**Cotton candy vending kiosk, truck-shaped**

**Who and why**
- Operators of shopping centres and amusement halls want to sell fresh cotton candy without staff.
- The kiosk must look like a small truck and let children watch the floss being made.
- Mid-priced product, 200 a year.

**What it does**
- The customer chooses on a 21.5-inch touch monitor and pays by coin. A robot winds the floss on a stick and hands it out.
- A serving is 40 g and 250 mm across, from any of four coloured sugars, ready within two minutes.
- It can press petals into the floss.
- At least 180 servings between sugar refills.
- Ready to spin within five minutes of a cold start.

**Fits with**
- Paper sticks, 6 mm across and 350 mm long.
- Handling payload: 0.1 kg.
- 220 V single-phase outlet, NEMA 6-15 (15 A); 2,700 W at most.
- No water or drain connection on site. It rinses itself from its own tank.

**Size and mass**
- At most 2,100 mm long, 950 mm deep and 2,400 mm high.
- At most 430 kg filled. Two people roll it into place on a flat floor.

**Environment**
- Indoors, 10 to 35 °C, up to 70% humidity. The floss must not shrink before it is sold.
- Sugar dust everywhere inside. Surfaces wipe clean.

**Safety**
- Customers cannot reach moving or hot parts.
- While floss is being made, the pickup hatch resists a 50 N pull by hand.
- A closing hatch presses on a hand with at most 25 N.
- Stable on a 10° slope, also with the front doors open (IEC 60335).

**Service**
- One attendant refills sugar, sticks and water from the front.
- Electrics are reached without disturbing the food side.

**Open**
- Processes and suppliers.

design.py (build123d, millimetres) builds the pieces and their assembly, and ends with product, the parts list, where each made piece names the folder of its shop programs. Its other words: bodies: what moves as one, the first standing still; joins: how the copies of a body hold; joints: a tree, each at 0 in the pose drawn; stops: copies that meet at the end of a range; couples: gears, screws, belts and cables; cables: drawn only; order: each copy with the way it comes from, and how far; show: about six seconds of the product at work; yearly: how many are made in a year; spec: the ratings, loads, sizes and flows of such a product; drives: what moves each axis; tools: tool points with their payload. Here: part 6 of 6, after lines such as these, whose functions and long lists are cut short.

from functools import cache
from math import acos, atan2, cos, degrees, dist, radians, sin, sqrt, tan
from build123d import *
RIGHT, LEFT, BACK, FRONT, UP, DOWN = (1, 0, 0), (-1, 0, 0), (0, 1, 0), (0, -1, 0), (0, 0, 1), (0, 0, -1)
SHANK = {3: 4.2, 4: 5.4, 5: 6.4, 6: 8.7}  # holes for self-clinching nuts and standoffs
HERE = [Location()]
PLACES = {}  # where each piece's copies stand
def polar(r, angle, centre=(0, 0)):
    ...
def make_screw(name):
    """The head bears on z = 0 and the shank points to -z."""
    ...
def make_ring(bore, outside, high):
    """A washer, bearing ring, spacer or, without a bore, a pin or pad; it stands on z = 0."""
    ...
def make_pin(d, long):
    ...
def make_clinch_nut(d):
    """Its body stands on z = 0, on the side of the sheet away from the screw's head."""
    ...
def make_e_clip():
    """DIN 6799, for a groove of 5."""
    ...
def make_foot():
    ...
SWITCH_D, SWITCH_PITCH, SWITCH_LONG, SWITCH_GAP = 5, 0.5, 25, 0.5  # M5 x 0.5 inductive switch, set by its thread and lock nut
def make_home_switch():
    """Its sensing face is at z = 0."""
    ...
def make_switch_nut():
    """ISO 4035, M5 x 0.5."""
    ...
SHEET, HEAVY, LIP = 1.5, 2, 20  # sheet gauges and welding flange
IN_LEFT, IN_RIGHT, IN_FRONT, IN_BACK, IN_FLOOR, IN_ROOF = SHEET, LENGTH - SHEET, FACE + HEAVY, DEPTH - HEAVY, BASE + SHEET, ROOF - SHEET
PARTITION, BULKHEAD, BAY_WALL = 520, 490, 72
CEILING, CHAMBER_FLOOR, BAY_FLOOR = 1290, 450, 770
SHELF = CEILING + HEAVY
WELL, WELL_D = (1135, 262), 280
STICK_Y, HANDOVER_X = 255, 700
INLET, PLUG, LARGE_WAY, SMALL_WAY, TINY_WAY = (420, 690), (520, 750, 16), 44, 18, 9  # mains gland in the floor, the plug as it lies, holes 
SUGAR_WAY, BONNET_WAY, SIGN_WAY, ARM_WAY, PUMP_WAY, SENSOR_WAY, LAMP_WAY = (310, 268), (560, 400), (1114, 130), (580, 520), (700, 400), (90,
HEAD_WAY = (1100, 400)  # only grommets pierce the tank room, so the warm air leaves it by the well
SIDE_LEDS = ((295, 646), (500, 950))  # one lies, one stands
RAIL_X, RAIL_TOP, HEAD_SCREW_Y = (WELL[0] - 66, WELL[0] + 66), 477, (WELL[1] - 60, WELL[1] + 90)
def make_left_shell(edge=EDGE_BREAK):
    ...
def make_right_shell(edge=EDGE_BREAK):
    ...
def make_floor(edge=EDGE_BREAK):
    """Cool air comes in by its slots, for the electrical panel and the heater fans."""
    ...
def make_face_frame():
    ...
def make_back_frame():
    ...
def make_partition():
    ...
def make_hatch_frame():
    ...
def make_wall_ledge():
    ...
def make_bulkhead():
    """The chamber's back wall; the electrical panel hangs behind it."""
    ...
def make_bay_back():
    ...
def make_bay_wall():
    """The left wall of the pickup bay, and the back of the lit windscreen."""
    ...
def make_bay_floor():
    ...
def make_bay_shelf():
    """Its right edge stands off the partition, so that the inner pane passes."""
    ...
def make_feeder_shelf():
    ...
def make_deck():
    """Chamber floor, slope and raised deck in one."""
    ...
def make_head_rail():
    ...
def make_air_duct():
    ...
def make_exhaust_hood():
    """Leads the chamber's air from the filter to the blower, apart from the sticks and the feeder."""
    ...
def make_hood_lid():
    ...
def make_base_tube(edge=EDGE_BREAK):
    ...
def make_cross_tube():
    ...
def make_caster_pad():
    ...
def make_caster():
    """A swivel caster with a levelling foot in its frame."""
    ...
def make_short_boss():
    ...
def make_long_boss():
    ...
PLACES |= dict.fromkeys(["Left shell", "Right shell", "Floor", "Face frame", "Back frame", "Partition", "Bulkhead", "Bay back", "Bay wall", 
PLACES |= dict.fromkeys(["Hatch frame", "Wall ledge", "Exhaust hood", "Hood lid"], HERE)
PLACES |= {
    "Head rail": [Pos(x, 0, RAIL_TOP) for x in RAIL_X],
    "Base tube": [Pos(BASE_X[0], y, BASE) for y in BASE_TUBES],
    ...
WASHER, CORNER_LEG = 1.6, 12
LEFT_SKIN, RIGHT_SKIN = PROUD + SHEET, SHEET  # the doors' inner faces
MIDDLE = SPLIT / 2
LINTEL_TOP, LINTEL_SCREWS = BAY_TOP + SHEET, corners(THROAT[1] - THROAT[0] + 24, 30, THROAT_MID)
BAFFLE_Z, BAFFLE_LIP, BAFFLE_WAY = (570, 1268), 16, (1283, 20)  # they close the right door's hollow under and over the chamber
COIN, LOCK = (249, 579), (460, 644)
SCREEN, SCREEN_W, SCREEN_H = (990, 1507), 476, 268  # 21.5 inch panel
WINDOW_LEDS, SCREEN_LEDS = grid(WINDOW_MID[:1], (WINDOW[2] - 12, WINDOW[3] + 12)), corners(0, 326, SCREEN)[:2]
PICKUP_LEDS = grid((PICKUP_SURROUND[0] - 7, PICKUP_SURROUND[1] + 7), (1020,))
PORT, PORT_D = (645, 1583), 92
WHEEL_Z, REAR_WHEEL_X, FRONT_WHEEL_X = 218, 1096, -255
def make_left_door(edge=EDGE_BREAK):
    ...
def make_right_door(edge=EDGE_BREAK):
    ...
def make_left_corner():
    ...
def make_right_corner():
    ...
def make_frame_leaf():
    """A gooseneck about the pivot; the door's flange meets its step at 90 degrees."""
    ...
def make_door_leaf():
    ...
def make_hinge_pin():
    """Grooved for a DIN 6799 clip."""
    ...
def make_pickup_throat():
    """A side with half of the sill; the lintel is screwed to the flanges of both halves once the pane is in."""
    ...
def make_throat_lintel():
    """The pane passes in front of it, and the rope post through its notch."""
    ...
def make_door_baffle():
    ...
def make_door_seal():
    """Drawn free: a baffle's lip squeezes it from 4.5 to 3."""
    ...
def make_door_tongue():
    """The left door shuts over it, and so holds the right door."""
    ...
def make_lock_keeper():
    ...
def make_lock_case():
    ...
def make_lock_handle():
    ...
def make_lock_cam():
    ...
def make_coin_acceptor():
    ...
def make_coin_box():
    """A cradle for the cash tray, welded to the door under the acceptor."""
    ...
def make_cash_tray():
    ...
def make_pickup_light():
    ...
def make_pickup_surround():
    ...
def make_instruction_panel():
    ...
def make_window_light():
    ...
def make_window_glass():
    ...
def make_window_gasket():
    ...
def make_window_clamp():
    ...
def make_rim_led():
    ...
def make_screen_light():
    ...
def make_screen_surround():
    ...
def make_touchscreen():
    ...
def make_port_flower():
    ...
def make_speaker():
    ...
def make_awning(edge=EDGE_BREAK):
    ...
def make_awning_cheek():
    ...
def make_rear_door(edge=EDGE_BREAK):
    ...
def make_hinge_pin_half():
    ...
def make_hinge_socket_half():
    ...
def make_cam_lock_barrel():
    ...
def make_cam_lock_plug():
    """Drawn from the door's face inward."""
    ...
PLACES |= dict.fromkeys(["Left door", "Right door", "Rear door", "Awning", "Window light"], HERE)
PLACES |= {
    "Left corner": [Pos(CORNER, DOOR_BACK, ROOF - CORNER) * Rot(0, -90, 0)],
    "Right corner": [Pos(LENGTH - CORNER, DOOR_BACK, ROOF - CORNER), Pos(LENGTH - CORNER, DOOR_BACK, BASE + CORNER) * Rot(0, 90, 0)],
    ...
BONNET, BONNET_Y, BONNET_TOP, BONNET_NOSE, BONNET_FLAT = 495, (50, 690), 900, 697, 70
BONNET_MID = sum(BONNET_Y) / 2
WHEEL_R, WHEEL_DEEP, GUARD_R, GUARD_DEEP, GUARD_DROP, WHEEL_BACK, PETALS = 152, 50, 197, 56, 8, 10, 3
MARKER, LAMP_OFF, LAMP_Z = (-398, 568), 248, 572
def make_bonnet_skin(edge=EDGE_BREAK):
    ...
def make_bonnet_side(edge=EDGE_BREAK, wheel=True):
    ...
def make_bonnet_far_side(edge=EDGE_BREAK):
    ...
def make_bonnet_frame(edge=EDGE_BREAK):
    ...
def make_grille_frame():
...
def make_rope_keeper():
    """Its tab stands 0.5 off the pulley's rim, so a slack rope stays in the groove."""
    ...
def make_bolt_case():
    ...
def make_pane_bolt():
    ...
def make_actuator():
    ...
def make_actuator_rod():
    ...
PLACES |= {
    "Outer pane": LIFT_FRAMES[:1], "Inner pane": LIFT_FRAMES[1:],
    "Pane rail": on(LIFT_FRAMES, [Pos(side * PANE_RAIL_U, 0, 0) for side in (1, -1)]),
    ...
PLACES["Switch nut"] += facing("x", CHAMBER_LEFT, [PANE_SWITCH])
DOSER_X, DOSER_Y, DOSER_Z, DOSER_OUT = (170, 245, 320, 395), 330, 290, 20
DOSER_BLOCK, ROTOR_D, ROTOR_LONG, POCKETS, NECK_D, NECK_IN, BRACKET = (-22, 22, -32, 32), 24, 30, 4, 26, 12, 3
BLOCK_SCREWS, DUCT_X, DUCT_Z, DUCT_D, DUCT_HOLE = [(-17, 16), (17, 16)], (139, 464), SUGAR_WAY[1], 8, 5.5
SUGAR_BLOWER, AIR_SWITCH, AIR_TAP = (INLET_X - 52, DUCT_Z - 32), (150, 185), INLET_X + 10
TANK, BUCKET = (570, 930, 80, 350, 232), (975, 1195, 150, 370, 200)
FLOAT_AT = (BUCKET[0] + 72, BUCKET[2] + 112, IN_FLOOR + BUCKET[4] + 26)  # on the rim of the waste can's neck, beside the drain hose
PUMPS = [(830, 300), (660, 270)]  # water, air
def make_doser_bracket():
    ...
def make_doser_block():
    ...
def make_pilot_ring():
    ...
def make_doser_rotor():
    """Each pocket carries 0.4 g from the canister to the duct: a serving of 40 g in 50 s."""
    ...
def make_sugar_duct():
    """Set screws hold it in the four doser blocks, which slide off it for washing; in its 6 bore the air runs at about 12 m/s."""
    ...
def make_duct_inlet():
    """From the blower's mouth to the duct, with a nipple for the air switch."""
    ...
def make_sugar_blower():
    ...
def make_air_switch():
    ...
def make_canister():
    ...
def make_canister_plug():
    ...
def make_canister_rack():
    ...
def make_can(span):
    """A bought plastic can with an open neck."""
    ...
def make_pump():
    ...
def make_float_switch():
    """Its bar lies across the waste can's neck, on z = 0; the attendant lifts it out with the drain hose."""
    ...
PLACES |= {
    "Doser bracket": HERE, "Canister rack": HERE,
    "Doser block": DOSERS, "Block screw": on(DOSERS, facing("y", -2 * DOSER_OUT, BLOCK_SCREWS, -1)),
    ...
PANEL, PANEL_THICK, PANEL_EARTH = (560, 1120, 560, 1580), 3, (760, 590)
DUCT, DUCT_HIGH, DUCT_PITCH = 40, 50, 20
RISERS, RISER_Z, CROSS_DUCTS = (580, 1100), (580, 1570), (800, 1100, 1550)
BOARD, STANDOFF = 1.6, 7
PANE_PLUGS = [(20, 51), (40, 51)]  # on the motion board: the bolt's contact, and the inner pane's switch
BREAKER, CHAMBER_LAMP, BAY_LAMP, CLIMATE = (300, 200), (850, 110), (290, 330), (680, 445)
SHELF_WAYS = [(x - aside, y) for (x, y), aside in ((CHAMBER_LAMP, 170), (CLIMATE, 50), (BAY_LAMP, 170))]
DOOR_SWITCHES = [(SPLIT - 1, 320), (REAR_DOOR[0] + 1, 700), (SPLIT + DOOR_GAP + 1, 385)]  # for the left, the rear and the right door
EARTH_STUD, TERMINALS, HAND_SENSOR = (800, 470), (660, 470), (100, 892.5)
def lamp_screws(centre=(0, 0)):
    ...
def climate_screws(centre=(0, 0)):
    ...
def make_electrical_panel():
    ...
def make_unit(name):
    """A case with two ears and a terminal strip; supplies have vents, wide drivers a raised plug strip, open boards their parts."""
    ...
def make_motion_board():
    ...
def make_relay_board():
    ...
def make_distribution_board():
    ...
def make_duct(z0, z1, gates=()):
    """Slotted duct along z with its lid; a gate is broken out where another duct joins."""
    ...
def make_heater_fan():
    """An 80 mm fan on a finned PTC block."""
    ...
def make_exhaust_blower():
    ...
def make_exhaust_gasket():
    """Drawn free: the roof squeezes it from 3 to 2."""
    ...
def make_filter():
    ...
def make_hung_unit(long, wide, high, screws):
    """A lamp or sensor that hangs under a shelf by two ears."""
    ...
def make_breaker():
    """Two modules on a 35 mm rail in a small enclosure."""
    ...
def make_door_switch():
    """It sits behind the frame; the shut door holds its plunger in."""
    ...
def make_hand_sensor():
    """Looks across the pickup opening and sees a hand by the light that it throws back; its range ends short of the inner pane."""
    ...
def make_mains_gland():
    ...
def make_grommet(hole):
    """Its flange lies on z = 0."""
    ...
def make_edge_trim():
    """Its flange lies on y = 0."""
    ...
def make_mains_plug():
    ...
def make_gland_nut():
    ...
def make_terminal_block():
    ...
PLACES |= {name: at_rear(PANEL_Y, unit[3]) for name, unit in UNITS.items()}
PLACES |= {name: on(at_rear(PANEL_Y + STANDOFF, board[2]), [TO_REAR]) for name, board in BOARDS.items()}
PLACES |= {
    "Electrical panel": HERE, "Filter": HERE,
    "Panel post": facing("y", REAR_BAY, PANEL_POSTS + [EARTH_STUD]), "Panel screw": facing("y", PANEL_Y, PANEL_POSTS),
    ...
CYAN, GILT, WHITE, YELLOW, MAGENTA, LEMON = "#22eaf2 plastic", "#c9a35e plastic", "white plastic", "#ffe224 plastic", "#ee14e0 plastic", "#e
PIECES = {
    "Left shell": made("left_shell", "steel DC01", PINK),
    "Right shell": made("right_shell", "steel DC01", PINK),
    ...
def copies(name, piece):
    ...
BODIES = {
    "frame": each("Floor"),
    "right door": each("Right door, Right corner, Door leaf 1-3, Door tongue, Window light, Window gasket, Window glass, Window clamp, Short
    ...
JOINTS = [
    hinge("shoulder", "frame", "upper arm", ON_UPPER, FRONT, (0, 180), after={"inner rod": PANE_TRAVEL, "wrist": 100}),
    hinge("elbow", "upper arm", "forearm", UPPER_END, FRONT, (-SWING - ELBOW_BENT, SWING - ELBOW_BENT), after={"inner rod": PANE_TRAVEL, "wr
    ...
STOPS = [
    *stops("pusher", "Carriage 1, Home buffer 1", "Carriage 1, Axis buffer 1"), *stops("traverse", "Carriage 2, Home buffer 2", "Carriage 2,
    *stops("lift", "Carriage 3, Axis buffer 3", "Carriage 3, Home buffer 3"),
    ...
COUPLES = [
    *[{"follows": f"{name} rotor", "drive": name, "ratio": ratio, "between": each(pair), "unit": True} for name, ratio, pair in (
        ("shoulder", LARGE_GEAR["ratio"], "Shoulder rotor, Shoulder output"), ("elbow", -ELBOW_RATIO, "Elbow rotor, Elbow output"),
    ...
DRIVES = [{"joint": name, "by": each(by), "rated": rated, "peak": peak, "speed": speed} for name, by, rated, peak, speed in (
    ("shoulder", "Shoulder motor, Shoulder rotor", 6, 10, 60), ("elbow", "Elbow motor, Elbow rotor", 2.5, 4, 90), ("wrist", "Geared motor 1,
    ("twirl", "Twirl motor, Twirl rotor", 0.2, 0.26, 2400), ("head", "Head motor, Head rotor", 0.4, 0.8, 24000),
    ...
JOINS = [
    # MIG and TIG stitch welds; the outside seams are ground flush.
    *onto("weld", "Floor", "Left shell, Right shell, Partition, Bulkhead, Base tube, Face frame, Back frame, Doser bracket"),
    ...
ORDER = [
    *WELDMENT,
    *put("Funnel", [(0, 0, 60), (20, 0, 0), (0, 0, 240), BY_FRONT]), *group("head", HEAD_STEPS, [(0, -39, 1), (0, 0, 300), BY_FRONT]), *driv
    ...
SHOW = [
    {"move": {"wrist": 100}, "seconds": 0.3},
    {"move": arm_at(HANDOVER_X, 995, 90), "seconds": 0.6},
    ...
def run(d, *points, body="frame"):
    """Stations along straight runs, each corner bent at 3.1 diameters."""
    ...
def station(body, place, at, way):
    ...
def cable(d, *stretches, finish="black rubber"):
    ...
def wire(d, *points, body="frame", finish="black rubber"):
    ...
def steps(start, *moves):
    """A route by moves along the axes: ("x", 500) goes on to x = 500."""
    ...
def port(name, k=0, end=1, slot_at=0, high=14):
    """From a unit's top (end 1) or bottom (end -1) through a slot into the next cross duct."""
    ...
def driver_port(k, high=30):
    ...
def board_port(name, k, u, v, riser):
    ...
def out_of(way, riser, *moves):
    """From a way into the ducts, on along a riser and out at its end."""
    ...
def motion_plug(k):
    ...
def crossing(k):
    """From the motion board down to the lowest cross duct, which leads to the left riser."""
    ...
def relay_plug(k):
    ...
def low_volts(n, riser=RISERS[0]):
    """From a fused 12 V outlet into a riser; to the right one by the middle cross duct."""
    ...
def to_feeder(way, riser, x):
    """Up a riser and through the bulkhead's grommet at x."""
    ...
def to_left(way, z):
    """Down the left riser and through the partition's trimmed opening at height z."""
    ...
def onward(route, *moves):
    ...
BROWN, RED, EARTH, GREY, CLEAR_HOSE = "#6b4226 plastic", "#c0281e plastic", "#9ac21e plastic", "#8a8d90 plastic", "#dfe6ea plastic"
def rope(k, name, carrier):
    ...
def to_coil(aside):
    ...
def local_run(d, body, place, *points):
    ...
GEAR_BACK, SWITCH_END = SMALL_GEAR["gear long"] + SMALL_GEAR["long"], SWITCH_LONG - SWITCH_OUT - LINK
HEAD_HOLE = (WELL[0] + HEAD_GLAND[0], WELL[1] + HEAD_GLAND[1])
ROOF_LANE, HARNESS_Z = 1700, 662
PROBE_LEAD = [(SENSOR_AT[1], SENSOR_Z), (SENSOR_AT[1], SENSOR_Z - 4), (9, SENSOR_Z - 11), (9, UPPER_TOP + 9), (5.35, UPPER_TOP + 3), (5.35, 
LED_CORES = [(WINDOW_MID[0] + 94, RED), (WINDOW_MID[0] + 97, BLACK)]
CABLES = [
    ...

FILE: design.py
    cable(2, local_run(2, "hand", ON_TWIRL, (MOUNT_X + MOUNT + 14, 0, EYE_OFF + 4), (MOUNT_X + MOUNT + 9, 0, 23.5), (MOUNT_X - 20, 0, 23.5), (MOUNT_X - 28, 0, 21))),
    # head
    wire(6, *out_of(port("Head driver", end=-1, high=30), RISERS[1], ("z", HEAD_WAY[1] + 12), ("y", 470)), (WELL[0] - 8, WELL[1] + BELT_SPAN + 27.5, HEAD_WAY[1] + 12)),
    wire(5, *out_of(port("Induction board", slot_at=-1, high=16), RISERS[1], ("z", HEAD_WAY[1]), ("y", HEAD_HOLE[1]), ("z", 530)), *to_coil(-1.2), finish=BROWN),
    wire(2, *out_of(port("Overheat board", high=9), RISERS[1], ("z", HEAD_WAY[1] - 12), ("y", 440)), *[(HEAD_HOLE[0] + 4, HEAD_HOLE[1], z) for z in (HEAD_WAY[1] - 12, 524)], *to_coil(2.8), finish=GREY),
    *[wire(1, *[(WELL[0] + aside, WELL[1] + r, z) for r, z in PROBE_LEAD], body="head", finish=colour) for aside, colour in ((-0.55, RED), (0.55, WHITE))],
    wire(2, *out_of(motion_plug(5), RISERS[1], ("z", HEAD_WAY[1] - 7), ("y", HEAD_HOLE[1] + 4.6), ("z", 496)),
         *[(*polar(r, BRUSH_ANGLE, WELL), z) for r, z in ((58, BLOCK_TOP + 20), (28, BLOCK_TOP + 20), (28, UPPER_Z - 31))], finish=GREY),
    # stick feeder
    wire(4, *onward(to_feeder(driver_port(4), RISERS[0], 1042), ("z", 1315), ("y", PUSHER_Y), ("x", AXES[PUSH].position.X - 40))),
    wire(4, *onward(to_feeder(driver_port(5, 36), RISERS[0], 1030), ("z", 1330), ("y", TRAVERSE_Y), ("x", AXES[TRAVERSE].position.X + 40))),
    cable(5, run(5, *to_feeder(driver_port(6, 40), RISERS[0], 790)), station("traverse", Pos(COLUMN_X, 0, 0), (10, 380, 1765), FRONT),
          run(5, (COLUMN_X, COLUMN_Y - SCREW_Z, LIFT_TOP + 56), (COLUMN_X, COLUMN_Y - SCREW_Z, LIFT_TOP + 40), body="traverse")),
    cable(5, run(5, *to_feeder(driver_port(7, 32), RISERS[0], 680)), station("traverse", Pos(HANDOVER_X, 0, 0), (-10, 430, 1470), (0, -1, 0)),
          station("lift", TURNER, (0, GEAR_BACK + 8, 0), FRONT), station("lift", TURNER, (0, GEAR_BACK, 0), FRONT)),
    cable(3, local_run(3, "lift", TURNER, (0, SWITCH_END, 23), (0, 24, 23), (0, 33, 27), (0, 56, 27), (0, 64, 21))),
    wire(3, *steps((COLUMN_X - 19.5, COLUMN_Y - SCREW_Z, SHELF + 12), ("x", COLUMN_X - 42), ("y", COLUMN_Y + 42), ("z", SHELF + 90), ("x", COLUMN_X), ("z", LIFT_TOP + 20), ("y", COLUMN_Y - 12)), body="traverse"),
    wire(3, *steps((BED_ENDS[0].position.X + 12.5, PUSHER_Y - 17, SHELF + SCREW_Z), ("x", 1303), ("y", 100), ("x", 1087), ("y", PUSHER_Y - 21))),
    wire(3, *steps((BED_ENDS[1].position.X - 12.5, TRAVERSE_Y + 17, SHELF + SCREW_Z), ("x", 578), ("y", 420), ("x", 994), ("y", TRAVERSE_Y + 21))),
    wire(3, *steps((MAGAZINE_IN[0] + 14, WAIT_SENSOR[0] - 5, WAIT_SENSOR[1]), ("y", 100), ("z", SHELF + 20), ("x", 1076), ("y", PUSHER_Y - 21))),
    wire(3, *onward(to_feeder(motion_plug(0), RISERS[1], 1052), ("y", STICK_Y), ("x", 1302), ("z", ROLLER_Z + 16.5))),
    # lamps, signs and sensors
    wire(3, *onward(to_feeder(low_volts(4), RISERS[0], 612), ("x", 560), ("y", CHAMBER_LAMP[1]), ("z", SHELF + 14), ("x", SHELF_WAYS[0][0]), ("z", CEILING - 8), ("x", CHAMBER_LAMP[0] - 140))),
    wire(3, *onward(to_feeder(motion_plug(1), RISERS[1], SHELF_WAYS[1][0]), ("y", CLIMATE[1]), ("z", CEILING - 10), ("x", CLIMATE[0] - 22)), finish=GREY),
    wire(3, *out_of(low_volts(5), RISERS[0], ("z", LAMP_WAY[1]), ("y", LAMP_WAY[0]), ("x", SHELF_WAYS[2][0]), ("y", BAY_LAMP[1]), ("z", CEILING - 8), ("x", BAY_LAMP[0] - 140))),
    wire(3, *onward(to_feeder(low_volts(6), RISERS[0], 988), ("z", ROOF_LANE + 30), ("y", SIGN_WAY[1]), ("x", SIGN_WAY[0]), ("z", DRUM[1]), ("y", SIGN_Y - SHEET))),
    wire(3, *onward(to_left(low_volts(7), 385), ("x", 140)), (60, *BONNET_WAY), *steps((-300, *BONNET_WAY), ("y", BONNET_MID + LAMP_OFF), ("z", LAMP_Z), ("x", -BONNET - 4))),
    wire(3, *steps((-BONNET - 4, BONNET_MID + LAMP_OFF - 3, LAMP_Z), ("x", -460), ("y", BONNET_MID - LAMP_OFF), ("x", -BONNET - 4))),
    wire(3, *steps((-BONNET - 4, BONNET_MID - LAMP_OFF - 3, LAMP_Z), ("x", -440), ("z", WHEEL_Z), ("x", FRONT_WHEEL_X), ("y", BONNET_Y[0] - WHEEL_BACK))),
    wire(3, *out_of(port("Contactor", high=26), RISERS[0], ("z", PUMP_WAY[1] + 12), ("x", PUMP_WAY[0]), ("y", 410), ("x", DOOR_SWITCHES[2][0]), ("y", 62), ("z", DOOR_SWITCHES[2][1] + 16))),
    wire(3, (DOOR_SWITCHES[2][0], 62, DOOR_SWITCHES[2][1] - 16), (DOOR_SWITCHES[2][0], 62, DOOR_SWITCHES[0][1] + 16)),
    wire(3, *onward(to_feeder(board_port("Motion board", 0, *PANE_PLUGS[1], RISERS[1]), RISERS[1], 624), ("z", PANE_SWITCH[1]), ("x", 565), ("y", PANE_SWITCH[0]), ("x", PARTITION + SWITCH_LONG)), finish=GREY),
    wire(3, *onward(to_left(port("Contactor", high=32), 360), ("x", DOOR_SWITCHES[1][0]), ("z", DOOR_SWITCHES[1][1]), ("y", IN_BACK - 24))),

    # doors: each harness hangs in a loop beside the hinge
    cable(7, run(7, *onward(to_feeder(port("Computer", slot_at=1, high=12), RISERS[1], 972), ("z", ROOF_LANE), ("y", 270), ("x", 1200), ("y", 190))),
          station("right door", HERE[0], (1230, 26, ROOF_LANE - 20), (-0.5, -0.2, 0)),
          station("right door", HERE[0], (1140, 20, SCREEN[1] + 154), DOWN)),
    wire(3, (SCREEN[0] - 258, 32, PORT[1]), (PORT[0] + 26, 32, PORT[1]), body="right door"),
    wire(3, *steps((SCREEN[0] + 258, BAFFLE_WAY[1], 1400), ("x", BAFFLE_WAY[0] - 3), ("z", WHEEL_Z), ("x", REAR_WHEEL_X), ("y", -WHEEL_BACK)), body="right door"),
    cable(6, run(6, *onward(to_left(relay_plug(1), 340), ("x", 120), ("z", HARNESS_Z), ("y", 160))), run(6, *steps((140, 8, HARNESS_Z), ("x", MIDDLE + LIFTS[0][1] - 8), ("z", ACTUATOR_Z)), body="left door")),
    cable(4, run(4, *onward(to_left(low_volts(9), 325), ("x", 130), ("z", HARNESS_Z - 14), ("y", 160))), run(4, *steps((150, 20, HARNESS_Z - 14), ("x", COIN[0] - 10), ("z", COIN[1] + 50)), body="left door"), finish=RED),
    wire(3, *steps((PANE_BOLT[0] + 14, 28, LINTEL_TOP + BOLT_UP), ("x", MIDDLE + LIFTS[0][1]), ("z", ACTUATOR_Z + 11), ("y", LEFT_SKIN + 2 * ROPE_Y - BAR)), body="left door"),
    wire(3, *steps((COIN[0], 40, COIN[1] + 50), ("z", HARNESS_Z), ("y", 8)), body="left door", finish=GREY),
    wire(4, *out_of(relay_plug(2), RISERS[0], ("z", 372), ("y", 610), ("x", PARTITION - ROPE_Y), ("y", 580), ("z", ACTUATOR_Z))),
    wire(3, *onward(to_left(crossing(2), 300), ("x", SENSOR_WAY[0]), ("z", 720), ("y", SENSOR_WAY[1]), ("z", 820)), *[(BAY_WALL + 8, HAND_SENSOR[0], HAND_SENSOR[1] - down) for down in (40, 17)], finish=GREY),
    # edge lights; two single cores pass between the right door and its glass
    *[wire(3, (x + 96, SHEET, z), (x + 96, 12, z), (x + 96, 24, SCREEN[1] + side * 154), body="right door") for (x, z), side in zip(SCREEN_LEDS, (-1, 1))],
    *[wire(1.5, (x, SHEET, z), *steps((x, 2.6, z + 6 * side), ("z", z + (36 + 3 * k) * side), ("x", BAFFLE_WAY[0] + 1 + 2 * k), ("y", BAFFLE_WAY[1] + 1.5 * side), ("z", 1377 + 3 * k), ("x", SCREEN[0] + 258)),
           body="right door", finish=colour) for (_, z), side in zip(WINDOW_LEDS, (-1, 1)) for k, (x, colour) in enumerate(LED_CORES)],
    *[wire(3, (x, LEFT_SKIN, z - 96), (x, LEFT_SKIN + 3, z - 106), *steps((x, LEFT_SKIN + 3, z - 130), ("x", lane), ("y", 4), ("z", 680), ("x", COIN[0]), ("z", COIN[1] + 50)), body="left door")
      for (x, z), lane in zip(PICKUP_LEDS, (60, 540))],
    wire(3, *out_of(low_volts(8, RISERS[1]), RISERS[1], ("z", 470), ("x", 1300), ("z", SIDE_LEDS[1][1] - 96)), (1300, SIDE_LEDS[1][0], SIDE_LEDS[1][1] - 96), (IN_RIGHT, SIDE_LEDS[1][0], SIDE_LEDS[1][1] - 96)),
    wire(3, *out_of(low_volts(8, RISERS[1]), RISERS[1], ("z", HEAD_WAY[1] + 6), ("y", 465), ("x", 1295), ("z", SIDE_LEDS[0][1]), ("y", SIDE_LEDS[0][0] + 96), ("x", IN_RIGHT))),
    # dosers and pumps
    *[wire(3, *onward(to_left(crossing(3), DOSER_Z - 8 * k + 8), ("x", x), ("y", DOSER_Y + BRACKET + 50))) for k, x in enumerate(DOSER_X)],
    wire(3, *onward(to_left(relay_plug(3), 350), ("x", SUGAR_BLOWER[0] - 12), ("y", DOSER_Y - 18), ("z", SUGAR_BLOWER[1] + 44))),
    wire(3, *out_of(crossing(4), RISERS[0], ("z", 200), ("y", 600), ("x", 498), ("y", DOSER_Y - 14), ("x", AIR_SWITCH[0] + 16)), finish=GREY),
    *[wire(3, *out_of(relay_plug(4 + k), RISERS[0], ("z", PUMP_WAY[1] - 10 * k), ("x", PUMP_WAY[0] - 6), ("y", BULKHEAD - 24), ("x", x - 20), ("z", z + 21))) for k, (x, z) in enumerate(PUMPS)],
    wire(3, *steps((PUMPS[0][0] + 5, BULKHEAD - 24, PUMPS[0][1] + 21), ("z", FLOAT_AT[2] + 8), ("y", 430), ("x", FLOAT_AT[0]), ("y", FLOAT_AT[1] + 7))),
    # hoses: sugar, water, air, drain
    wire(SUGAR_HOSE, *steps((DUCT_X[1] + 1 + UNION / 2, *SUGAR_WAY), ("x", 548), ("y", 385), ("x", 950), ("z", 376)), (*WELL, 376), (*WELL, PIPE_FOOT - 1 - UNION / 2), finish=CLEAR_HOSE),
    wire(6, (AIR_TAP, DOSER_Y - DOSER_OUT, AIR_SWITCH[1] + 14), (AIR_TAP, DOSER_Y - DOSER_OUT, DUCT_Z - 18), finish=CLEAR_HOSE),
    wire(4, *steps((TANK[0] + 62, TANK[2] + 112, IN_FLOOR + 12), ("z", 412), ("x", PUMPS[0][0] + 34), ("y", BULKHEAD - 28), ("z", PUMPS[0][1] + 34)), finish=CLEAR_HOSE),
    wire(4, *steps((PUMPS[0][0] + 34, BULKHEAD - 28, PUMPS[0][1] - 34), ("z", 230), ("x", 960), ("z", 420), ("y", WELL[1] + NOZZLE[1]), ("x", WELL[0]), ("z", GUTTER_Z + SHEET - 16)), finish=CLEAR_HOSE),
    wire(4, *steps((PUMPS[1][0] + 34, BULKHEAD - 28, PUMPS[1][1] + 34), ("z", 345), ("y", 420), ("z", 432), ("y", WELL[1] + AIR_HOLE[1]), ("x", WELL[0] + AIR_HOLE[0]),
                   ("z", GUTTER_Z + SHEET + 20), ("x", WELL[0] + 24)), finish=CLEAR_HOSE),
    wire(12, (WELL[0] + DRAIN[0], WELL[1], RAIL_TOP - 50), (WELL[0] + DRAIN[0], WELL[1], 330), finish=CLEAR_HOSE),
    rope(0, "outer", "left door"), rope(1, "inner", "frame"),
]

if __name__ == "__main__":
    assembly = Compound(children=[
        PLACES["Left shell"][0] * make_left_shell(),  # Left shell-1
        PLACES["Right shell"][0] * make_right_shell(),  # Right shell-1
        PLACES["Floor"][0] * make_floor(),  # Floor-1
        PLACES["Face frame"][0] * make_face_frame(),  # Face frame-1
        PLACES["Back frame"][0] * make_back_frame(),  # Back frame-1
        PLACES["Partition"][0] * make_partition(),  # Partition-1
        PLACES["Bulkhead"][0] * make_bulkhead(),  # Bulkhead-1
        PLACES["Bay back"][0] * make_bay_back(),  # Bay back-1
        PLACES["Bay wall"][0] * make_bay_wall(),  # Bay wall-1
        PLACES["Bay floor"][0] * make_bay_floor(),  # Bay floor-1
        PLACES["Bay shelf"][0] * make_bay_shelf(),  # Bay shelf-1
        PLACES["Feeder shelf"][0] * make_feeder_shelf(),  # Feeder shelf-1
        PLACES["Deck"][0] * make_deck(),  # Deck-1
        PLACES["Air duct"][0] * make_air_duct(),  # Air duct-1
        PLACES["Hatch frame"][0] * make_hatch_frame(),  # Hatch frame-1
        PLACES["Wall ledge"][0] * make_wall_ledge(),  # Wall ledge-1
        PLACES["Exhaust hood"][0] * make_exhaust_hood(),  # Exhaust hood-1
        PLACES["Hood lid"][0] * make_hood_lid(),  # Hood lid-1
        *copies("Head rail", make_head_rail()),  # Head rail
        *copies("Base tube", make_base_tube()),  # Base tube
        *copies("Cross tube", make_cross_tube()),  # Cross tube
        *copies("Caster pad", make_caster_pad()),  # Caster pad
        *copies("Caster", make_caster()),  # Caster
        *copies("Caster screw", make_screw("ISO4762 M6x12")),  # Caster screw
        PLACES["Left door"][0] * make_left_door(),  # Left door-1
        PLACES["Right door"][0] * make_right_door(),  # Right door-1
        PLACES["Rear door"][0] * make_rear_door(),  # Rear door-1
        PLACES["Awning"][0] * make_awning(),  # Awning-1
        PLACES["Window light"][0] * make_window_light(),  # Window light-1
        PLACES["Left corner"][0] * make_left_corner(),  # Left corner-1
        *copies("Right corner", make_right_corner()),  # Right corner
        *copies("Frame leaf", make_frame_leaf()),  # Frame leaf
        *copies("Door leaf", make_door_leaf()),  # Door leaf
        *copies("Hinge pin", make_hinge_pin()),  # Hinge pin
        *copies("Hinge clip", make_e_clip()),  # Hinge clip
        *copies("Hinge washer", make_ring(6.4, 12, WASHER)),  # Hinge washer
        *copies("Door buffer", make_foot()),  # Door buffer
        *copies("Door tongue", make_door_tongue()),  # Door tongue
        PLACES["Lock keeper"][0] * make_lock_keeper(),  # Lock keeper-1
        PLACES["Lock case"][0] * make_lock_case(),  # Lock case-1
        PLACES["Lock handle"][0] * make_lock_handle(),  # Lock handle-1
        *copies("Lock screw", make_screw("ISO7380 M3x25")),  # Lock screw
        PLACES["Coin acceptor"][0] * make_coin_acceptor(),  # Coin acceptor-1
        *copies("Coin screw", make_screw("ISO7380 M3x20")),  # Coin screw
        PLACES["Coin box"][0] * make_coin_box(),  # Coin box-1
        PLACES["Cash tray"][0] * make_cash_tray(),  # Cash tray-1
        *copies("Pickup throat", make_pickup_throat()),  # Pickup throat
        PLACES["Throat lintel"][0] * make_throat_lintel(),  # Throat lintel-1
        *copies("Lintel screw", make_screw("ISO7380 M4x6")),  # Lintel screw
        *copies("Door baffle", make_door_baffle()),  # Door baffle
        *copies("Door seal", make_door_seal()),  # Door seal
        *copies("Door dog", make_long_boss()),  # Door dog
        PLACES["Pickup light"][0] * make_pickup_light(),  # Pickup light-1
        PLACES["Pickup surround"][0] * make_pickup_surround(),  # Pickup surround-1
        PLACES["Instruction panel"][0] * make_instruction_panel(),  # Instruction panel-1
        *copies("Window gasket", make_window_gasket()),  # Window gasket
        PLACES["Window glass"][0] * make_window_glass(),  # Window glass-1
        PLACES["Window clamp"][0] * make_window_clamp(),  # Window clamp-1
        *copies("Short boss", make_short_boss()),  # Short boss
        *copies("Window screw", make_screw("ISO7380 M5x10")),  # Window screw
        *copies("Screen screw", make_screw("ISO7380 M5x8")),  # Screen screw
        *copies("Earth boss", make_short_boss()),  # Earth boss
        *copies("Strap screw", make_screw("ISO7380 M5x8")),  # Strap screw
        *copies("Rim LED", make_rim_led()),  # Rim LED
        PLACES["Screen light"][0] * make_screen_light(),  # Screen light-1
        PLACES["Screen surround"][0] * make_screen_surround(),  # Screen surround-1
        PLACES["Touchscreen"][0] * make_touchscreen(),  # Touchscreen-1
        PLACES["Port flower"][0] * make_port_flower(),  # Port flower-1
        PLACES["Speaker"][0] * make_speaker(),  # Speaker-1
        *copies("Awning cheek", make_awning_cheek()),  # Awning cheek
        *copies("Awning screw", make_screw("ISO7380 M4x10")),  # Awning screw
        *copies("Cheek screw", make_screw("ISO7380 M4x10")),  # Cheek screw
        *copies("Rear hinge pin", make_hinge_pin_half()),  # Rear hinge pin
        *copies("Rear hinge socket", make_hinge_socket_half()),  # Rear hinge socket
        PLACES["Rear lock barrel"][0] * make_cam_lock_barrel(),  # Rear lock barrel-1
        PLACES["Rear lock plug"][0] * make_cam_lock_plug(),  # Rear lock plug-1
        *copies("Lock cam", make_lock_cam()),  # Lock cam
        *copies("Cam screw", make_screw("ISO7380 M4x8")),  # Cam screw
        PLACES["Bonnet skin"][0] * make_bonnet_skin(),  # Bonnet skin-1
        PLACES["Bonnet frame"][0] * make_bonnet_frame(),  # Bonnet frame-1
        PLACES["Sign board"][0] * make_sign_board(),  # Sign board-1
        PLACES["Bonnet side"][0] * make_bonnet_side(),  # Bonnet side-1
        PLACES["Bonnet far side"][0] * make_bonnet_far_side(),  # Bonnet far side-1
        *copies("Bonnet screw", make_screw("ISO7380 M6x8")),  # Bonnet screw
        PLACES["Grille frame"][0] * make_grille_frame(),  # Grille frame-1
        PLACES["Grille"][0] * make_grille(),  # Grille-1
        *copies("Headlamp bowl", make_headlamp_bowl()),  # Headlamp bowl
        *copies("Headlamp lens", make_headlamp_lens()),  # Headlamp lens
        *copies("Headlamp LED", make_ring(0, 50, 6)),  # Headlamp LED
        *copies("Lamp bar", make_lamp_bar()),  # Lamp bar
        PLACES["Side marker"][0] * make_side_marker(),  # Side marker-1
        PLACES["Bumper"][0] * make_bumper(),  # Bumper-1
        PLACES["Bumper band"][0] * make_bumper_band(),  # Bumper band-1
        *copies("Overrider", make_overrider()),  # Overrider
        PLACES["Number plate"][0] * make_number_plate(),  # Number plate-1
        PLACES["Picture frame"][0] * make_picture_frame(),  # Picture frame-1
        PLACES["Picture panel"][0] * make_picture_panel(),  # Picture panel-1
        PLACES["Name box"][0] * make_name_box(),  # Name box-1
        PLACES["Name plate"][0] * make_name_plate(),  # Name plate-1
        PLACES["Windscreen"][0] * make_windscreen(),  # Windscreen-1
        *copies("Ornament", make_ornament()),  # Ornament
        *copies("Ornament heart", make_ornament_heart()),  # Ornament heart
        PLACES["Side light"][0] * make_side_light(),  # Side light-1
        PLACES["Side gasket"][0] * make_side_gasket(),  # Side gasket-1
        PLACES["Side glass"][0] * make_side_glass(),  # Side glass-1
        PLACES["Side surround"][0] * make_side_surround(),  # Side surround-1
        *copies("Wheel back", make_wheel_back()),  # Wheel back
        *copies("Wheel LED", make_ring(0, 150, 6)),  # Wheel LED
        *copies("Wheel", make_wheel()),  # Wheel
        *copies("Mudguard", make_mudguard()),  # Mudguard
        *copies("Wheel flower", make_wheel_flower()),  # Wheel flower
        *copies("Wheel hub", make_wheel_hub()),  # Wheel hub
        *copies("Wheel cap", make_wheel_cap()),  # Wheel cap
        *copies("Wheel screw", make_screw("ISO7380 M5x12")),  # Wheel screw
        PLACES["Upper sign"][0] * make_upper_sign(),  # Upper sign-1
        PLACES["Lower sign"][0] * make_lower_sign(),  # Lower sign-1
        PLACES["Sign arrow"][0] * make_sign_arrow(),  # Sign arrow-1
        PLACES["Sweet sign"][0] * make_sweet_sign(),  # Sweet sign-1
        PLACES["Candy sign"][0] * make_candy_sign(),  # Candy sign-1
        PLACES["Door flower"][0] * make_door_flower(),  # Door flower-1
        PLACES["Flower heart"][0] * make_flower_heart(),  # Flower heart-1
        *copies("Sign screw", make_screw("ISO7380 M5x8")),  # Sign screw
        PLACES["Sign drum"][0] * make_sign_drum(),  # Sign drum-1
        PLACES["Drum back"][0] * make_drum_back(),  # Drum back-1
        PLACES["Drum LED"][0] * make_ring(0, 220, 6),  # Drum LED-1
        PLACES["Drum face"][0] * make_drum_face(),  # Drum face-1
        PLACES["Drum bezel"][0] * make_drum_bezel(),  # Drum bezel-1
        PLACES["Drum emblem"][0] * make_drum_emblem(),  # Drum emblem-1
        PLACES["Horn"][0] * make_horn(),  # Horn-1
        PLACES["Horn rim"][0] * make_horn_rim(),  # Horn rim-1
        PLACES["Horn cap"][0] * make_horn_cap(),  # Horn cap-1
        PLACES["Horn cone"][0] * make_horn_cone(),  # Horn cone-1
        PLACES["Horn saddle"][0] * make_horn_saddle(),  # Horn saddle-1
        PLACES["Horn post"][0] * make_horn_post(),  # Horn post-1
        PLACES["Post foot"][0] * make_post_foot(),  # Post foot-1
        *copies("Post screw", make_screw("ISO7380 M5x8")),  # Post screw
        PLACES["Arm box"][0] * make_arm_box(),  # Arm box-1
        PLACES["Arm box lid"][0] * make_arm_box_lid(),  # Arm box lid-1
        *copies("Box lid screw", make_screw("ISO7380 M4x6")),  # Box lid screw
        PLACES["Arm socket"][0] * make_arm_socket(),  # Arm socket-1
        PLACES["Arm plug"][0] * make_arm_plug(),  # Arm plug-1
        PLACES["Shoulder motor"][0] * geared_case(LARGE_GEAR),  # Shoulder motor-1
        PLACES["Shoulder rotor"][0] * geared_rotor(LARGE_GEAR),  # Shoulder rotor-1
        PLACES["Shoulder output"][0] * geared_output(LARGE_GEAR),  # Shoulder output-1
        PLACES["Shoulder plate"][0] * make_shoulder_plate(),  # Shoulder plate-1
        *copies("Shoulder screw", make_screw("ISO10642 M4x16")),  # Shoulder screw
        *copies("Stop pin", make_pin(6, 14)),  # Stop pin
        *copies("Arm home switch", make_home_switch()),  # Arm home switch
        PLACES["Upper arm"][0] * make_upper_arm(),  # Upper arm-1
        PLACES["Forearm"][0] * make_forearm(),  # Forearm-1
        PLACES["Hand plate"][0] * make_hand_plate(),  # Hand plate-1
        PLACES["Shoulder hub"][0] * make_shoulder_hub(),  # Shoulder hub-1
        *copies("Small hub", make_small_hub()),  # Small hub
        *copies("Hub screw", make_screw("ISO10642 M3x12")),  # Hub screw
        PLACES["Shoulder cap"][0] * make_shoulder_cap(),  # Shoulder cap-1
        PLACES["Elbow cap"][0] * make_elbow_cap(),  # Elbow cap-1
        PLACES["Shoulder end screw"][0] * make_screw("ISO7380 M4x10"),  # Shoulder end screw-1
        PLACES["Elbow end screw"][0] * make_screw("ISO7380 M3x10"),  # Elbow end screw-1
        PLACES["Wrist washer"][0] * make_ring(3.2, 12, 1),  # Wrist washer-1
        PLACES["Wrist end screw"][0] * make_screw("ISO7380 M3x8"),  # Wrist end screw-1
        PLACES["Elbow motor"][0] * geared_case(SMALL_GEAR),  # Elbow motor-1
        PLACES["Elbow rotor"][0] * geared_rotor(SMALL_GEAR),  # Elbow rotor-1
        PLACES["Elbow output"][0] * geared_output(SMALL_GEAR),  # Elbow output-1
        *copies("Geared motor", geared_case(SMALL_GEAR)),  # Geared motor
        *copies("Geared rotor", geared_rotor(SMALL_GEAR)),  # Geared rotor
        *copies("Geared output", geared_output(SMALL_GEAR)),  # Geared output
        *copies("Gearbox screw", make_screw("ISO10642 M3x12")),  # Gearbox screw
        *copies("Motor pod", make_motor_pod()),  # Motor pod
        *copies("Pod screw", make_screw("ISO4762 M3x8")),  # Pod screw
        PLACES["Twirl mount"][0] * make_twirl_mount(),  # Twirl mount-1
        *copies("Mount screw", make_screw("ISO7380 M3x12")),  # Mount screw
        PLACES["Twirl motor"][0] * make_stepper(TWIRL_LONG, 5),  # Twirl motor-1
        PLACES["Twirl rotor"][0] * make_stepper_rotor(TWIRL_LONG, 5, 22, 15),  # Twirl rotor-1
        *copies("Twirl screw", make_screw("ISO4762 M3x12")),  # Twirl screw
        PLACES["Twirl cover"][0] * make_twirl_cover(),  # Twirl cover-1
        *copies("Cover screw", make_screw("ISO7380 M3x10")),  # Cover screw
        PLACES["Socket"][0] * make_socket(),  # Socket-1
        PLACES["Socket set screw"][0] * make_screw("ISO4026 M3x5"),  # Socket set screw-1
        PLACES["Ball plunger"][0] * make_ball_plunger(PLUNGER_OFF - STICK_D / 2),  # Ball plunger-1
        *copies("Stick sensor", make_stick_sensor()),  # Stick sensor
        PLACES["Head plate"][0] * make_head_plate(),  # Head plate-1
        PLACES["Head shaft"][0] * make_head_shaft(),  # Head shaft-1
        PLACES["Head sleeve"][0] * make_head_sleeve(),  # Head sleeve-1
        PLACES["Brush cover"][0] * make_brush_cover(),  # Brush cover-1
        PLACES["Belt cover"][0] * make_belt_cover(),  # Belt cover-1
        PLACES["Base block"][0] * make_base_block(),  # Base block-1
        PLACES["Upper plate"][0] * make_upper_plate(),  # Upper plate-1
        *copies("Head post", make_head_post()),  # Head post
        *copies("Upper post screw", make_screw("ISO4762 M5x16")),  # Upper post screw
        *copies("Lower post screw", make_screw("ISO4762 M5x25")),  # Lower post screw
        *copies("Bearing inner ring", make_ring(*BEARING[:2], BEARING[4])),  # Bearing inner ring
        *copies("Bearing outer ring", make_ring(*BEARING[2:])),  # Bearing outer ring
        PLACES["Circlip"][0] * make_ring(11.5, 16, 1),  # Circlip-1
        PLACES["Spindle pulley"][0] * make_spindle_pulley(),  # Spindle pulley-1
        PLACES["Motor pulley"][0] * make_motor_pulley(),  # Motor pulley-1
        PLACES["Belt"][0] * make_belt(),  # Belt-1
        PLACES["Spindle set screw"][0] * make_screw("ISO4026 M4x5"),  # Spindle set screw-1
        PLACES["Pulley set screw"][0] * make_screw("ISO4026 M4x8"),  # Pulley set screw-1
        PLACES["Slip ring"][0] * make_slip_ring(),  # Slip ring-1
        PLACES["Brush holder"][0] * make_brush_holder(),  # Brush holder-1
        *copies("Brush screw", make_screw("ISO7380 M3x8")),  # Brush screw
        *copies("Sleeve screw", make_screw("ISO7380 M3x6")),  # Sleeve screw
        PLACES["Coil former"][0] * make_coil_former(),  # Coil former-1
        *copies("Former screw", make_screw("ISO7380 M4x25")),  # Former screw
        PLACES["Induction coil"][0] * make_induction_coil(),  # Induction coil-1
        PLACES["Magnetic ring"][0] * make_magnetic_ring(),  # Magnetic ring-1
        *copies("Ring bolt", make_screw("ISO4017 M5x40")),  # Ring bolt
        *copies("Ring washer", make_ring(*RING_WASHER)),  # Ring washer
        PLACES["Head body"][0] * make_head_body(),  # Head body-1
        *copies("Flange screw", make_screw("ISO4762 M4x40")),  # Flange screw
        *copies("Flange washer", make_ring(*FLANGE_WASHER)),  # Flange washer
        PLACES["Head lid"][0] * make_head_lid(),  # Head lid-1
        *copies("Lid bolt", make_screw("ISO4017 M4x16")),  # Lid bolt
        *copies("Blade", make_blade()),  # Blade
        *copies("Blade screw", make_screw("ISO7380 M4x10")),  # Blade screw
        PLACES["Head sensor"][0] * make_ring(0, *SENSOR),  # Head sensor-1
        PLACES["Pipe seal"][0] * make_pipe_seal(),  # Pipe seal-1
        PLACES["Feed pipe"][0] * make_feed_pipe(),  # Feed pipe-1
        PLACES["Pipe reducer"][0] * make_tube_union(SEAL[0]),  # Pipe reducer-1
        PLACES["Pipe holder"][0] * make_pipe_holder(),  # Pipe holder-1
        *copies("Holder screw", make_screw("ISO7380 M4x25")),  # Holder screw
        PLACES["Pipe set screw"][0] * make_screw("ISO4026 M4x5"),  # Pipe set screw-1
        PLACES["Head motor"][0] * make_head_motor(),  # Head motor-1
        PLACES["Head rotor"][0] * make_head_rotor(),  # Head rotor-1
        *copies("Head motor screw", make_screw("ISO7380 M4x10")),  # Head motor screw
        *copies("Belt cover screw", make_screw("ISO7380 M4x8")),  # Belt cover screw
        PLACES["Head earth screw"][0] * make_screw("ISO7380 M4x6"),  # Head earth screw-1
        *copies("Head rail screw", make_screw("ISO7380 M6x10")),  # Head rail screw
        PLACES["Well rim"][0] * make_well_rim(),  # Well rim-1
        *copies("Rim screw", make_screw("ISO10642 M4x10")),  # Rim screw
        PLACES["Outer sleeve"][0] * make_outer_sleeve(),  # Outer sleeve-1
        PLACES["Inner sleeve"][0] * make_inner_sleeve(),  # Inner sleeve-1
        PLACES["Well gutter"][0] * make_well_gutter(),  # Well gutter-1
        PLACES["Nozzle block"][0] * make_nozzle_block(),  # Nozzle block-1
        *copies("Nozzle screw", make_screw("ISO7380 M3x8")),  # Nozzle screw
        PLACES["Spray nozzle"][0] * make_fitting(10, 7, 1),  # Spray nozzle-1
        *copies("Tube fitting", make_fitting(8.6, 16, 4.2)),  # Tube fitting
        PLACES["Funnel"][0] * make_funnel(),  # Funnel-1
        PLACES["Funnel ring"][0] * make_funnel_ring(),  # Funnel ring-1
        PLACES["Shaping tool"][0] * make_shaping_tool(),  # Shaping tool-1
        *copies("Tool screw", make_screw("ISO7380 M4x8")),  # Tool screw
        PLACES["Pusher bed"][0] * make_pusher_bed(),  # Pusher bed-1
        PLACES["Pusher rail"][0] * make_rail(PUSH),  # Pusher rail-1
        PLACES["Traverse bed"][0] * make_traverse_bed(),  # Traverse bed-1
        PLACES["Traverse rail"][0] * make_rail(TRAVERSE),  # Traverse rail-1
        PLACES["Lift bed"][0] * make_lift_bed(),  # Lift bed-1
        PLACES["Lift rail"][0] * make_rail(LIFT),  # Lift rail-1
        PLACES["Pusher motor"][0] * make_stepper(40, 8),  # Pusher motor-1
        PLACES["Pusher lead screw"][0] * make_stepper_rotor(40, 8, PUSH + 2 * END_ROOM + 2),  # Pusher lead screw-1
        PLACES["Pusher nut"][0] * make_lead_nut(),  # Pusher nut-1
        PLACES["Pusher guide block"][0] * make_guide_block(),  # Pusher guide block-1

        PLACES["Traverse motor"][0] * make_stepper(40, 8),  # Traverse motor-1
        PLACES["Traverse lead screw"][0] * make_stepper_rotor(40, 8, TRAVERSE + 2 * END_ROOM + 2),  # Traverse lead screw-1
        PLACES["Traverse nut"][0] * make_lead_nut(),  # Traverse nut-1
        PLACES["Traverse guide block"][0] * make_guide_block(),  # Traverse guide block-1
        PLACES["Lift motor"][0] * make_stepper(40, 8),  # Lift motor-1
        PLACES["Lift lead screw"][0] * make_stepper_rotor(40, 8, LIFT + 2 * END_ROOM + 2),  # Lift lead screw-1
        PLACES["Lift nut"][0] * make_lead_nut(),  # Lift nut-1
        PLACES["Lift guide block"][0] * make_guide_block(),  # Lift guide block-1
        *copies("Sensor screw", make_screw("ISO7380 M3x8")),  # Sensor screw
        *copies("Rail screw", make_screw("ISO4762 M3x6")),  # Rail screw
        *copies("Bed screw", make_screw("ISO7380 M4x8")),  # Bed screw
        *copies("Stepper screw", make_screw("ISO4762 M3x8")),  # Stepper screw
        *copies("Carriage", make_carriage()),  # Carriage
        *copies("Carriage screw", make_screw("ISO4762 M3x25")),  # Carriage screw
        *copies("Nut screw", make_screw("ISO7380 M3x10")),  # Nut screw
        *copies("Screw bush", make_screw_bush()),  # Screw bush
        *copies("Axis home switch", make_home_switch()),  # Axis home switch
        *copies("Axis buffer", make_ring(0, 8, BUFFER)),  # Axis buffer
        *copies("Home buffer", make_home_buffer()),  # Home buffer
        PLACES["Pusher finger"][0] * make_pusher_finger(),  # Pusher finger-1
        PLACES["Lift column"][0] * make_lift_column(),  # Lift column-1
        *copies("Load screw", make_screw("ISO7380 M4x10")),  # Load screw
        PLACES["Turner plate"][0] * make_turner_plate(),  # Turner plate-1
        *copies("Turner screw", make_screw("ISO7380 M4x12")),  # Turner screw
        PLACES["Stick holder"][0] * make_stick_holder(),  # Stick holder-1
        PLACES["Holder set screw"][0] * make_screw("ISO4026 M4x8"),  # Holder set screw-1
        PLACES["Stick cup"][0] * make_stick_cup(),  # Stick cup-1
        PLACES["Light plunger"][0] * make_ball_plunger(PLUNGER_OFF - STICK_D / 2),  # Light plunger-1
        PLACES["Stick"][0] * make_ring(0, STICK_D, STICK_LONG),  # Stick-1
        PLACES["Magazine left"][0] * make_magazine_left(),  # Magazine left-1
        PLACES["Magazine right"][0] * make_magazine_right(),  # Magazine right-1
        PLACES["Magazine front"][0] * make_magazine_front(),  # Magazine front-1
        PLACES["Magazine back"][0] * make_magazine_back(),  # Magazine back-1
        PLACES["Trough"][0] * make_trough(),  # Trough-1
        *copies("Magazine screw", make_screw("ISO7380 M4x8")),  # Magazine screw
        PLACES["Stick roller"][0] * make_stick_roller(),  # Stick roller-1
        PLACES["Roller set screw"][0] * make_screw("ISO4026 M4x8"),  # Roller set screw-1
        PLACES["Roller bearing"][0] * make_roller_bearing(),  # Roller bearing-1
        *copies("Roller bearing screw", make_screw("ISO7380 M3x8")),  # Roller bearing screw
        PLACES["Stick stock"][0] * make_stick_stock(),  # Stick stock-1
        *copies("Switch nut", make_switch_nut()),  # Switch nut
        PLACES["Outer pane"][0] * make_pane(),  # Outer pane-1
        PLACES["Inner pane"][0] * make_pane(),  # Inner pane-1
        *copies("Pane rail", make_pane_rail()),  # Pane rail
        *copies("Pane strip", make_pane_strip()),  # Pane strip
        *copies("Strip screw", make_screw("ISO7380 M4x6")),  # Strip screw
        *copies("Weld pad", make_weld_pad()),  # Weld pad
        *copies("Pulley post", make_long_boss()),  # Pulley post
        *copies("Rope pulley", make_rope_pulley()),  # Rope pulley
        *copies("Rope keeper", make_rope_keeper()),  # Rope keeper
        *copies("Pane buffer", make_pane_buffer()),  # Pane buffer
        PLACES["Bolt case"][0] * make_bolt_case(),  # Bolt case-1
        PLACES["Pane bolt"][0] * make_pane_bolt(),  # Pane bolt-1
        *copies("Bolt screw", make_screw("ISO7380 M3x6")),  # Bolt screw
        PLACES["Pane switch"][0] * make_home_switch(),  # Pane switch-1
        *copies("Pulley screw", make_screw("ISO7380 M5x20")),  # Pulley screw
        *copies("Rope post", make_rope_post()),  # Rope post
        *copies("Actuator", make_actuator()),  # Actuator
        *copies("Actuator rod", make_actuator_rod()),  # Actuator rod
        *copies("Actuator screw", make_screw("ISO7380 M4x6")),  # Actuator screw
        PLACES["Doser bracket"][0] * make_doser_bracket(),  # Doser bracket-1
        PLACES["Canister rack"][0] * make_canister_rack(),  # Canister rack-1
        *copies("Doser block", make_doser_block()),  # Doser block
        *copies("Block screw", make_screw("ISO4762 M4x45")),  # Block screw
        *copies("Pilot ring", make_pilot_ring()),  # Pilot ring
        *copies("Doser rotor", make_doser_rotor()),  # Doser rotor
        *copies("Rotor set screw", make_screw("ISO4026 M4x8")),  # Rotor set screw
        *copies("Gear motor", make_gear_motor()),  # Gear motor
        *copies("Gear motor shaft", make_gear_motor_shaft()),  # Gear motor shaft
        *copies("Gear motor screw", make_screw("ISO7380 M3x6")),  # Gear motor screw
        PLACES["Sugar duct"][0] * make_sugar_duct(),  # Sugar duct-1
        *copies("Duct set screw", make_screw("ISO4026 M4x6")),  # Duct set screw
        PLACES["Duct union"][0] * make_tube_union(DUCT_D),  # Duct union-1
        PLACES["Duct inlet"][0] * make_duct_inlet(),  # Duct inlet-1
        PLACES["Sugar blower"][0] * make_sugar_blower(),  # Sugar blower-1
        *copies("Blower screw", make_screw("ISO7380 M3x8")),  # Blower screw
        PLACES["Air switch"][0] * make_air_switch(),  # Air switch-1
        *copies("Air switch screw", make_screw("ISO7380 M3x6")),  # Air switch screw
        *copies("Canister", make_canister()),  # Canister
        *copies("Canister plug", make_canister_plug()),  # Canister plug
        PLACES["Water tank"][0] * make_can(TANK),  # Water tank-1
        PLACES["Waste bucket"][0] * make_can(BUCKET),  # Waste bucket-1
        PLACES["Float switch"][0] * make_float_switch(),  # Float switch-1
        PLACES["Water pump"][0] * make_pump(),  # Water pump-1
        PLACES["Air pump"][0] * make_pump(),  # Air pump-1
        *copies("Pump screw", make_screw("ISO7380 M3x8")),  # Pump screw
        PLACES["Large driver"][0] * make_unit("Large driver"),  # Large driver-1
        *copies("Small driver", make_unit("Small driver")),  # Small driver
        PLACES["Computer"][0] * make_unit("Computer"),  # Computer-1
        *copies("Main supply", make_unit("Main supply")),  # Main supply
        PLACES["Logic supply"][0] * make_unit("Logic supply"),  # Logic supply-1
        PLACES["Head driver"][0] * make_unit("Head driver"),  # Head driver-1
        *copies("Solid state relay", make_unit("Solid state relay")),  # Solid state relay
        PLACES["Time switch"][0] * make_unit("Time switch"),  # Time switch-1
        PLACES["Induction board"][0] * make_unit("Induction board"),  # Induction board-1
        PLACES["Overheat board"][0] * make_unit("Overheat board"),  # Overheat board-1
        PLACES["Contactor"][0] * make_unit("Contactor"),  # Contactor-1
        PLACES["Motion board"][0] * make_motion_board(),  # Motion board-1
        PLACES["Relay board"][0] * make_relay_board(),  # Relay board-1
        *copies("Distribution board", make_distribution_board()),  # Distribution board
        PLACES["Electrical panel"][0] * make_electrical_panel(),  # Electrical panel-1
        PLACES["Filter"][0] * make_filter(),  # Filter-1
        *copies("Panel post", make_long_boss()),  # Panel post
        *copies("Panel screw", make_screw("ISO7380 M5x10")),  # Panel screw
        PLACES["Earth screw"][0] * make_screw("ISO7380 M5x8"),  # Earth screw-1
        *copies("Unit screw", make_screw("ISO7380 M3x6")),  # Unit screw
        *copies("Standoff", make_ring(3, SHANK[3], PANEL_THICK + STANDOFF)),  # Standoff
        *copies("Board screw", make_screw("ISO7380 M3x6")),  # Board screw
        *copies("Riser duct", make_duct(*RISER_Z, CROSS_DUCTS)),  # Riser duct
        *copies("Cross duct", make_duct(RISERS[0] + DUCT / 2 + 1, RISERS[1] - DUCT / 2 - 1)),  # Cross duct
        *copies("Heater fan", make_heater_fan()),  # Heater fan
        *copies("Fan screw", make_screw("ISO7380 M3x8")),  # Fan screw
        PLACES["Exhaust blower"][0] * make_exhaust_blower(),  # Exhaust blower-1
        PLACES["Exhaust gasket"][0] * make_exhaust_gasket(),  # Exhaust gasket-1
        *copies("Exhaust screw", make_screw("ISO7380 M3x6")),  # Exhaust screw
        *copies("Filter screw", make_screw("ISO7380 M4x16")),  # Filter screw
        *copies("Lamp", make_hung_unit(280, 30, 12, lamp_screws())),  # Lamp
        PLACES["Climate sensor"][0] * make_hung_unit(44, 30, 16, climate_screws()),  # Climate sensor-1
        *copies("Ceiling screw", make_screw("ISO7380 M4x6")),  # Ceiling screw
        PLACES["Breaker"][0] * make_breaker(),  # Breaker-1
        *copies("Breaker screw", make_screw("ISO7380 M4x6")),  # Breaker screw
        *copies("Door switch", make_door_switch()),  # Door switch
        *copies("Switch screw", make_screw("ISO7380 M3x6")),  # Switch screw
        PLACES["Hand sensor"][0] * make_hand_sensor(),  # Hand sensor-1
        *copies("Hand sensor screw", make_screw("ISO7380 M3x16")),  # Hand sensor screw
        PLACES["Mains gland"][0] * make_mains_gland(),  # Mains gland-1
        *copies("Gland nut", make_gland_nut()),  # Gland nut
        PLACES["Mains plug"][0] * make_mains_plug(),  # Mains plug-1
        *copies("Large grommet", make_grommet(LARGE_WAY)),  # Large grommet
        *copies("Small grommet", make_grommet(SMALL_WAY)),  # Small grommet
        *copies("Tiny grommet", make_grommet(TINY_WAY)),  # Tiny grommet
        PLACES["Edge trim"][0] * make_edge_trim(),  # Edge trim-1
        PLACES["Terminal block"][0] * make_terminal_block(),  # Terminal block-1
        *copies("Terminal screw", make_screw("ISO7380 M3x6")),  # Terminal screw
        PLACES["Panel earth screw"][0] * make_screw("ISO7380 M4x6"),  # Panel earth screw-1
        *copies("M3 clinch nut", make_clinch_nut(3)),  # M3 clinch nut
        *copies("M4 clinch nut", make_clinch_nut(4)),  # M4 clinch nut
        *copies("M5 clinch nut", make_clinch_nut(5)),  # M5 clinch nut
        *copies("M6 clinch nut", make_clinch_nut(6)),  # M6 clinch nut
    ])

product = {
    "name": "Cotton candy vending robot kiosk",
    "yearly": 200,
    "pieces": PIECES, "bodies": BODIES, "joins": JOINS, "joints": JOINTS, "stops": STOPS, "couples": COUPLES, "drives": DRIVES, "cables": CABLES, "order": ORDER, "show": SHOW,
    "tools": [{"on": "Socket-1", "at": tuple((ON_SOCKET * Pos(0, 0, SOCKET_LONG)).position), "payload_kg": 0.1}],
    "spec": {"size": [2000, 800, 2150], "grams": 360000, "volts": 220, "watts": 2700, "hot": {"Magnetic ring-1": 195, "Head body-1": 195}},
}
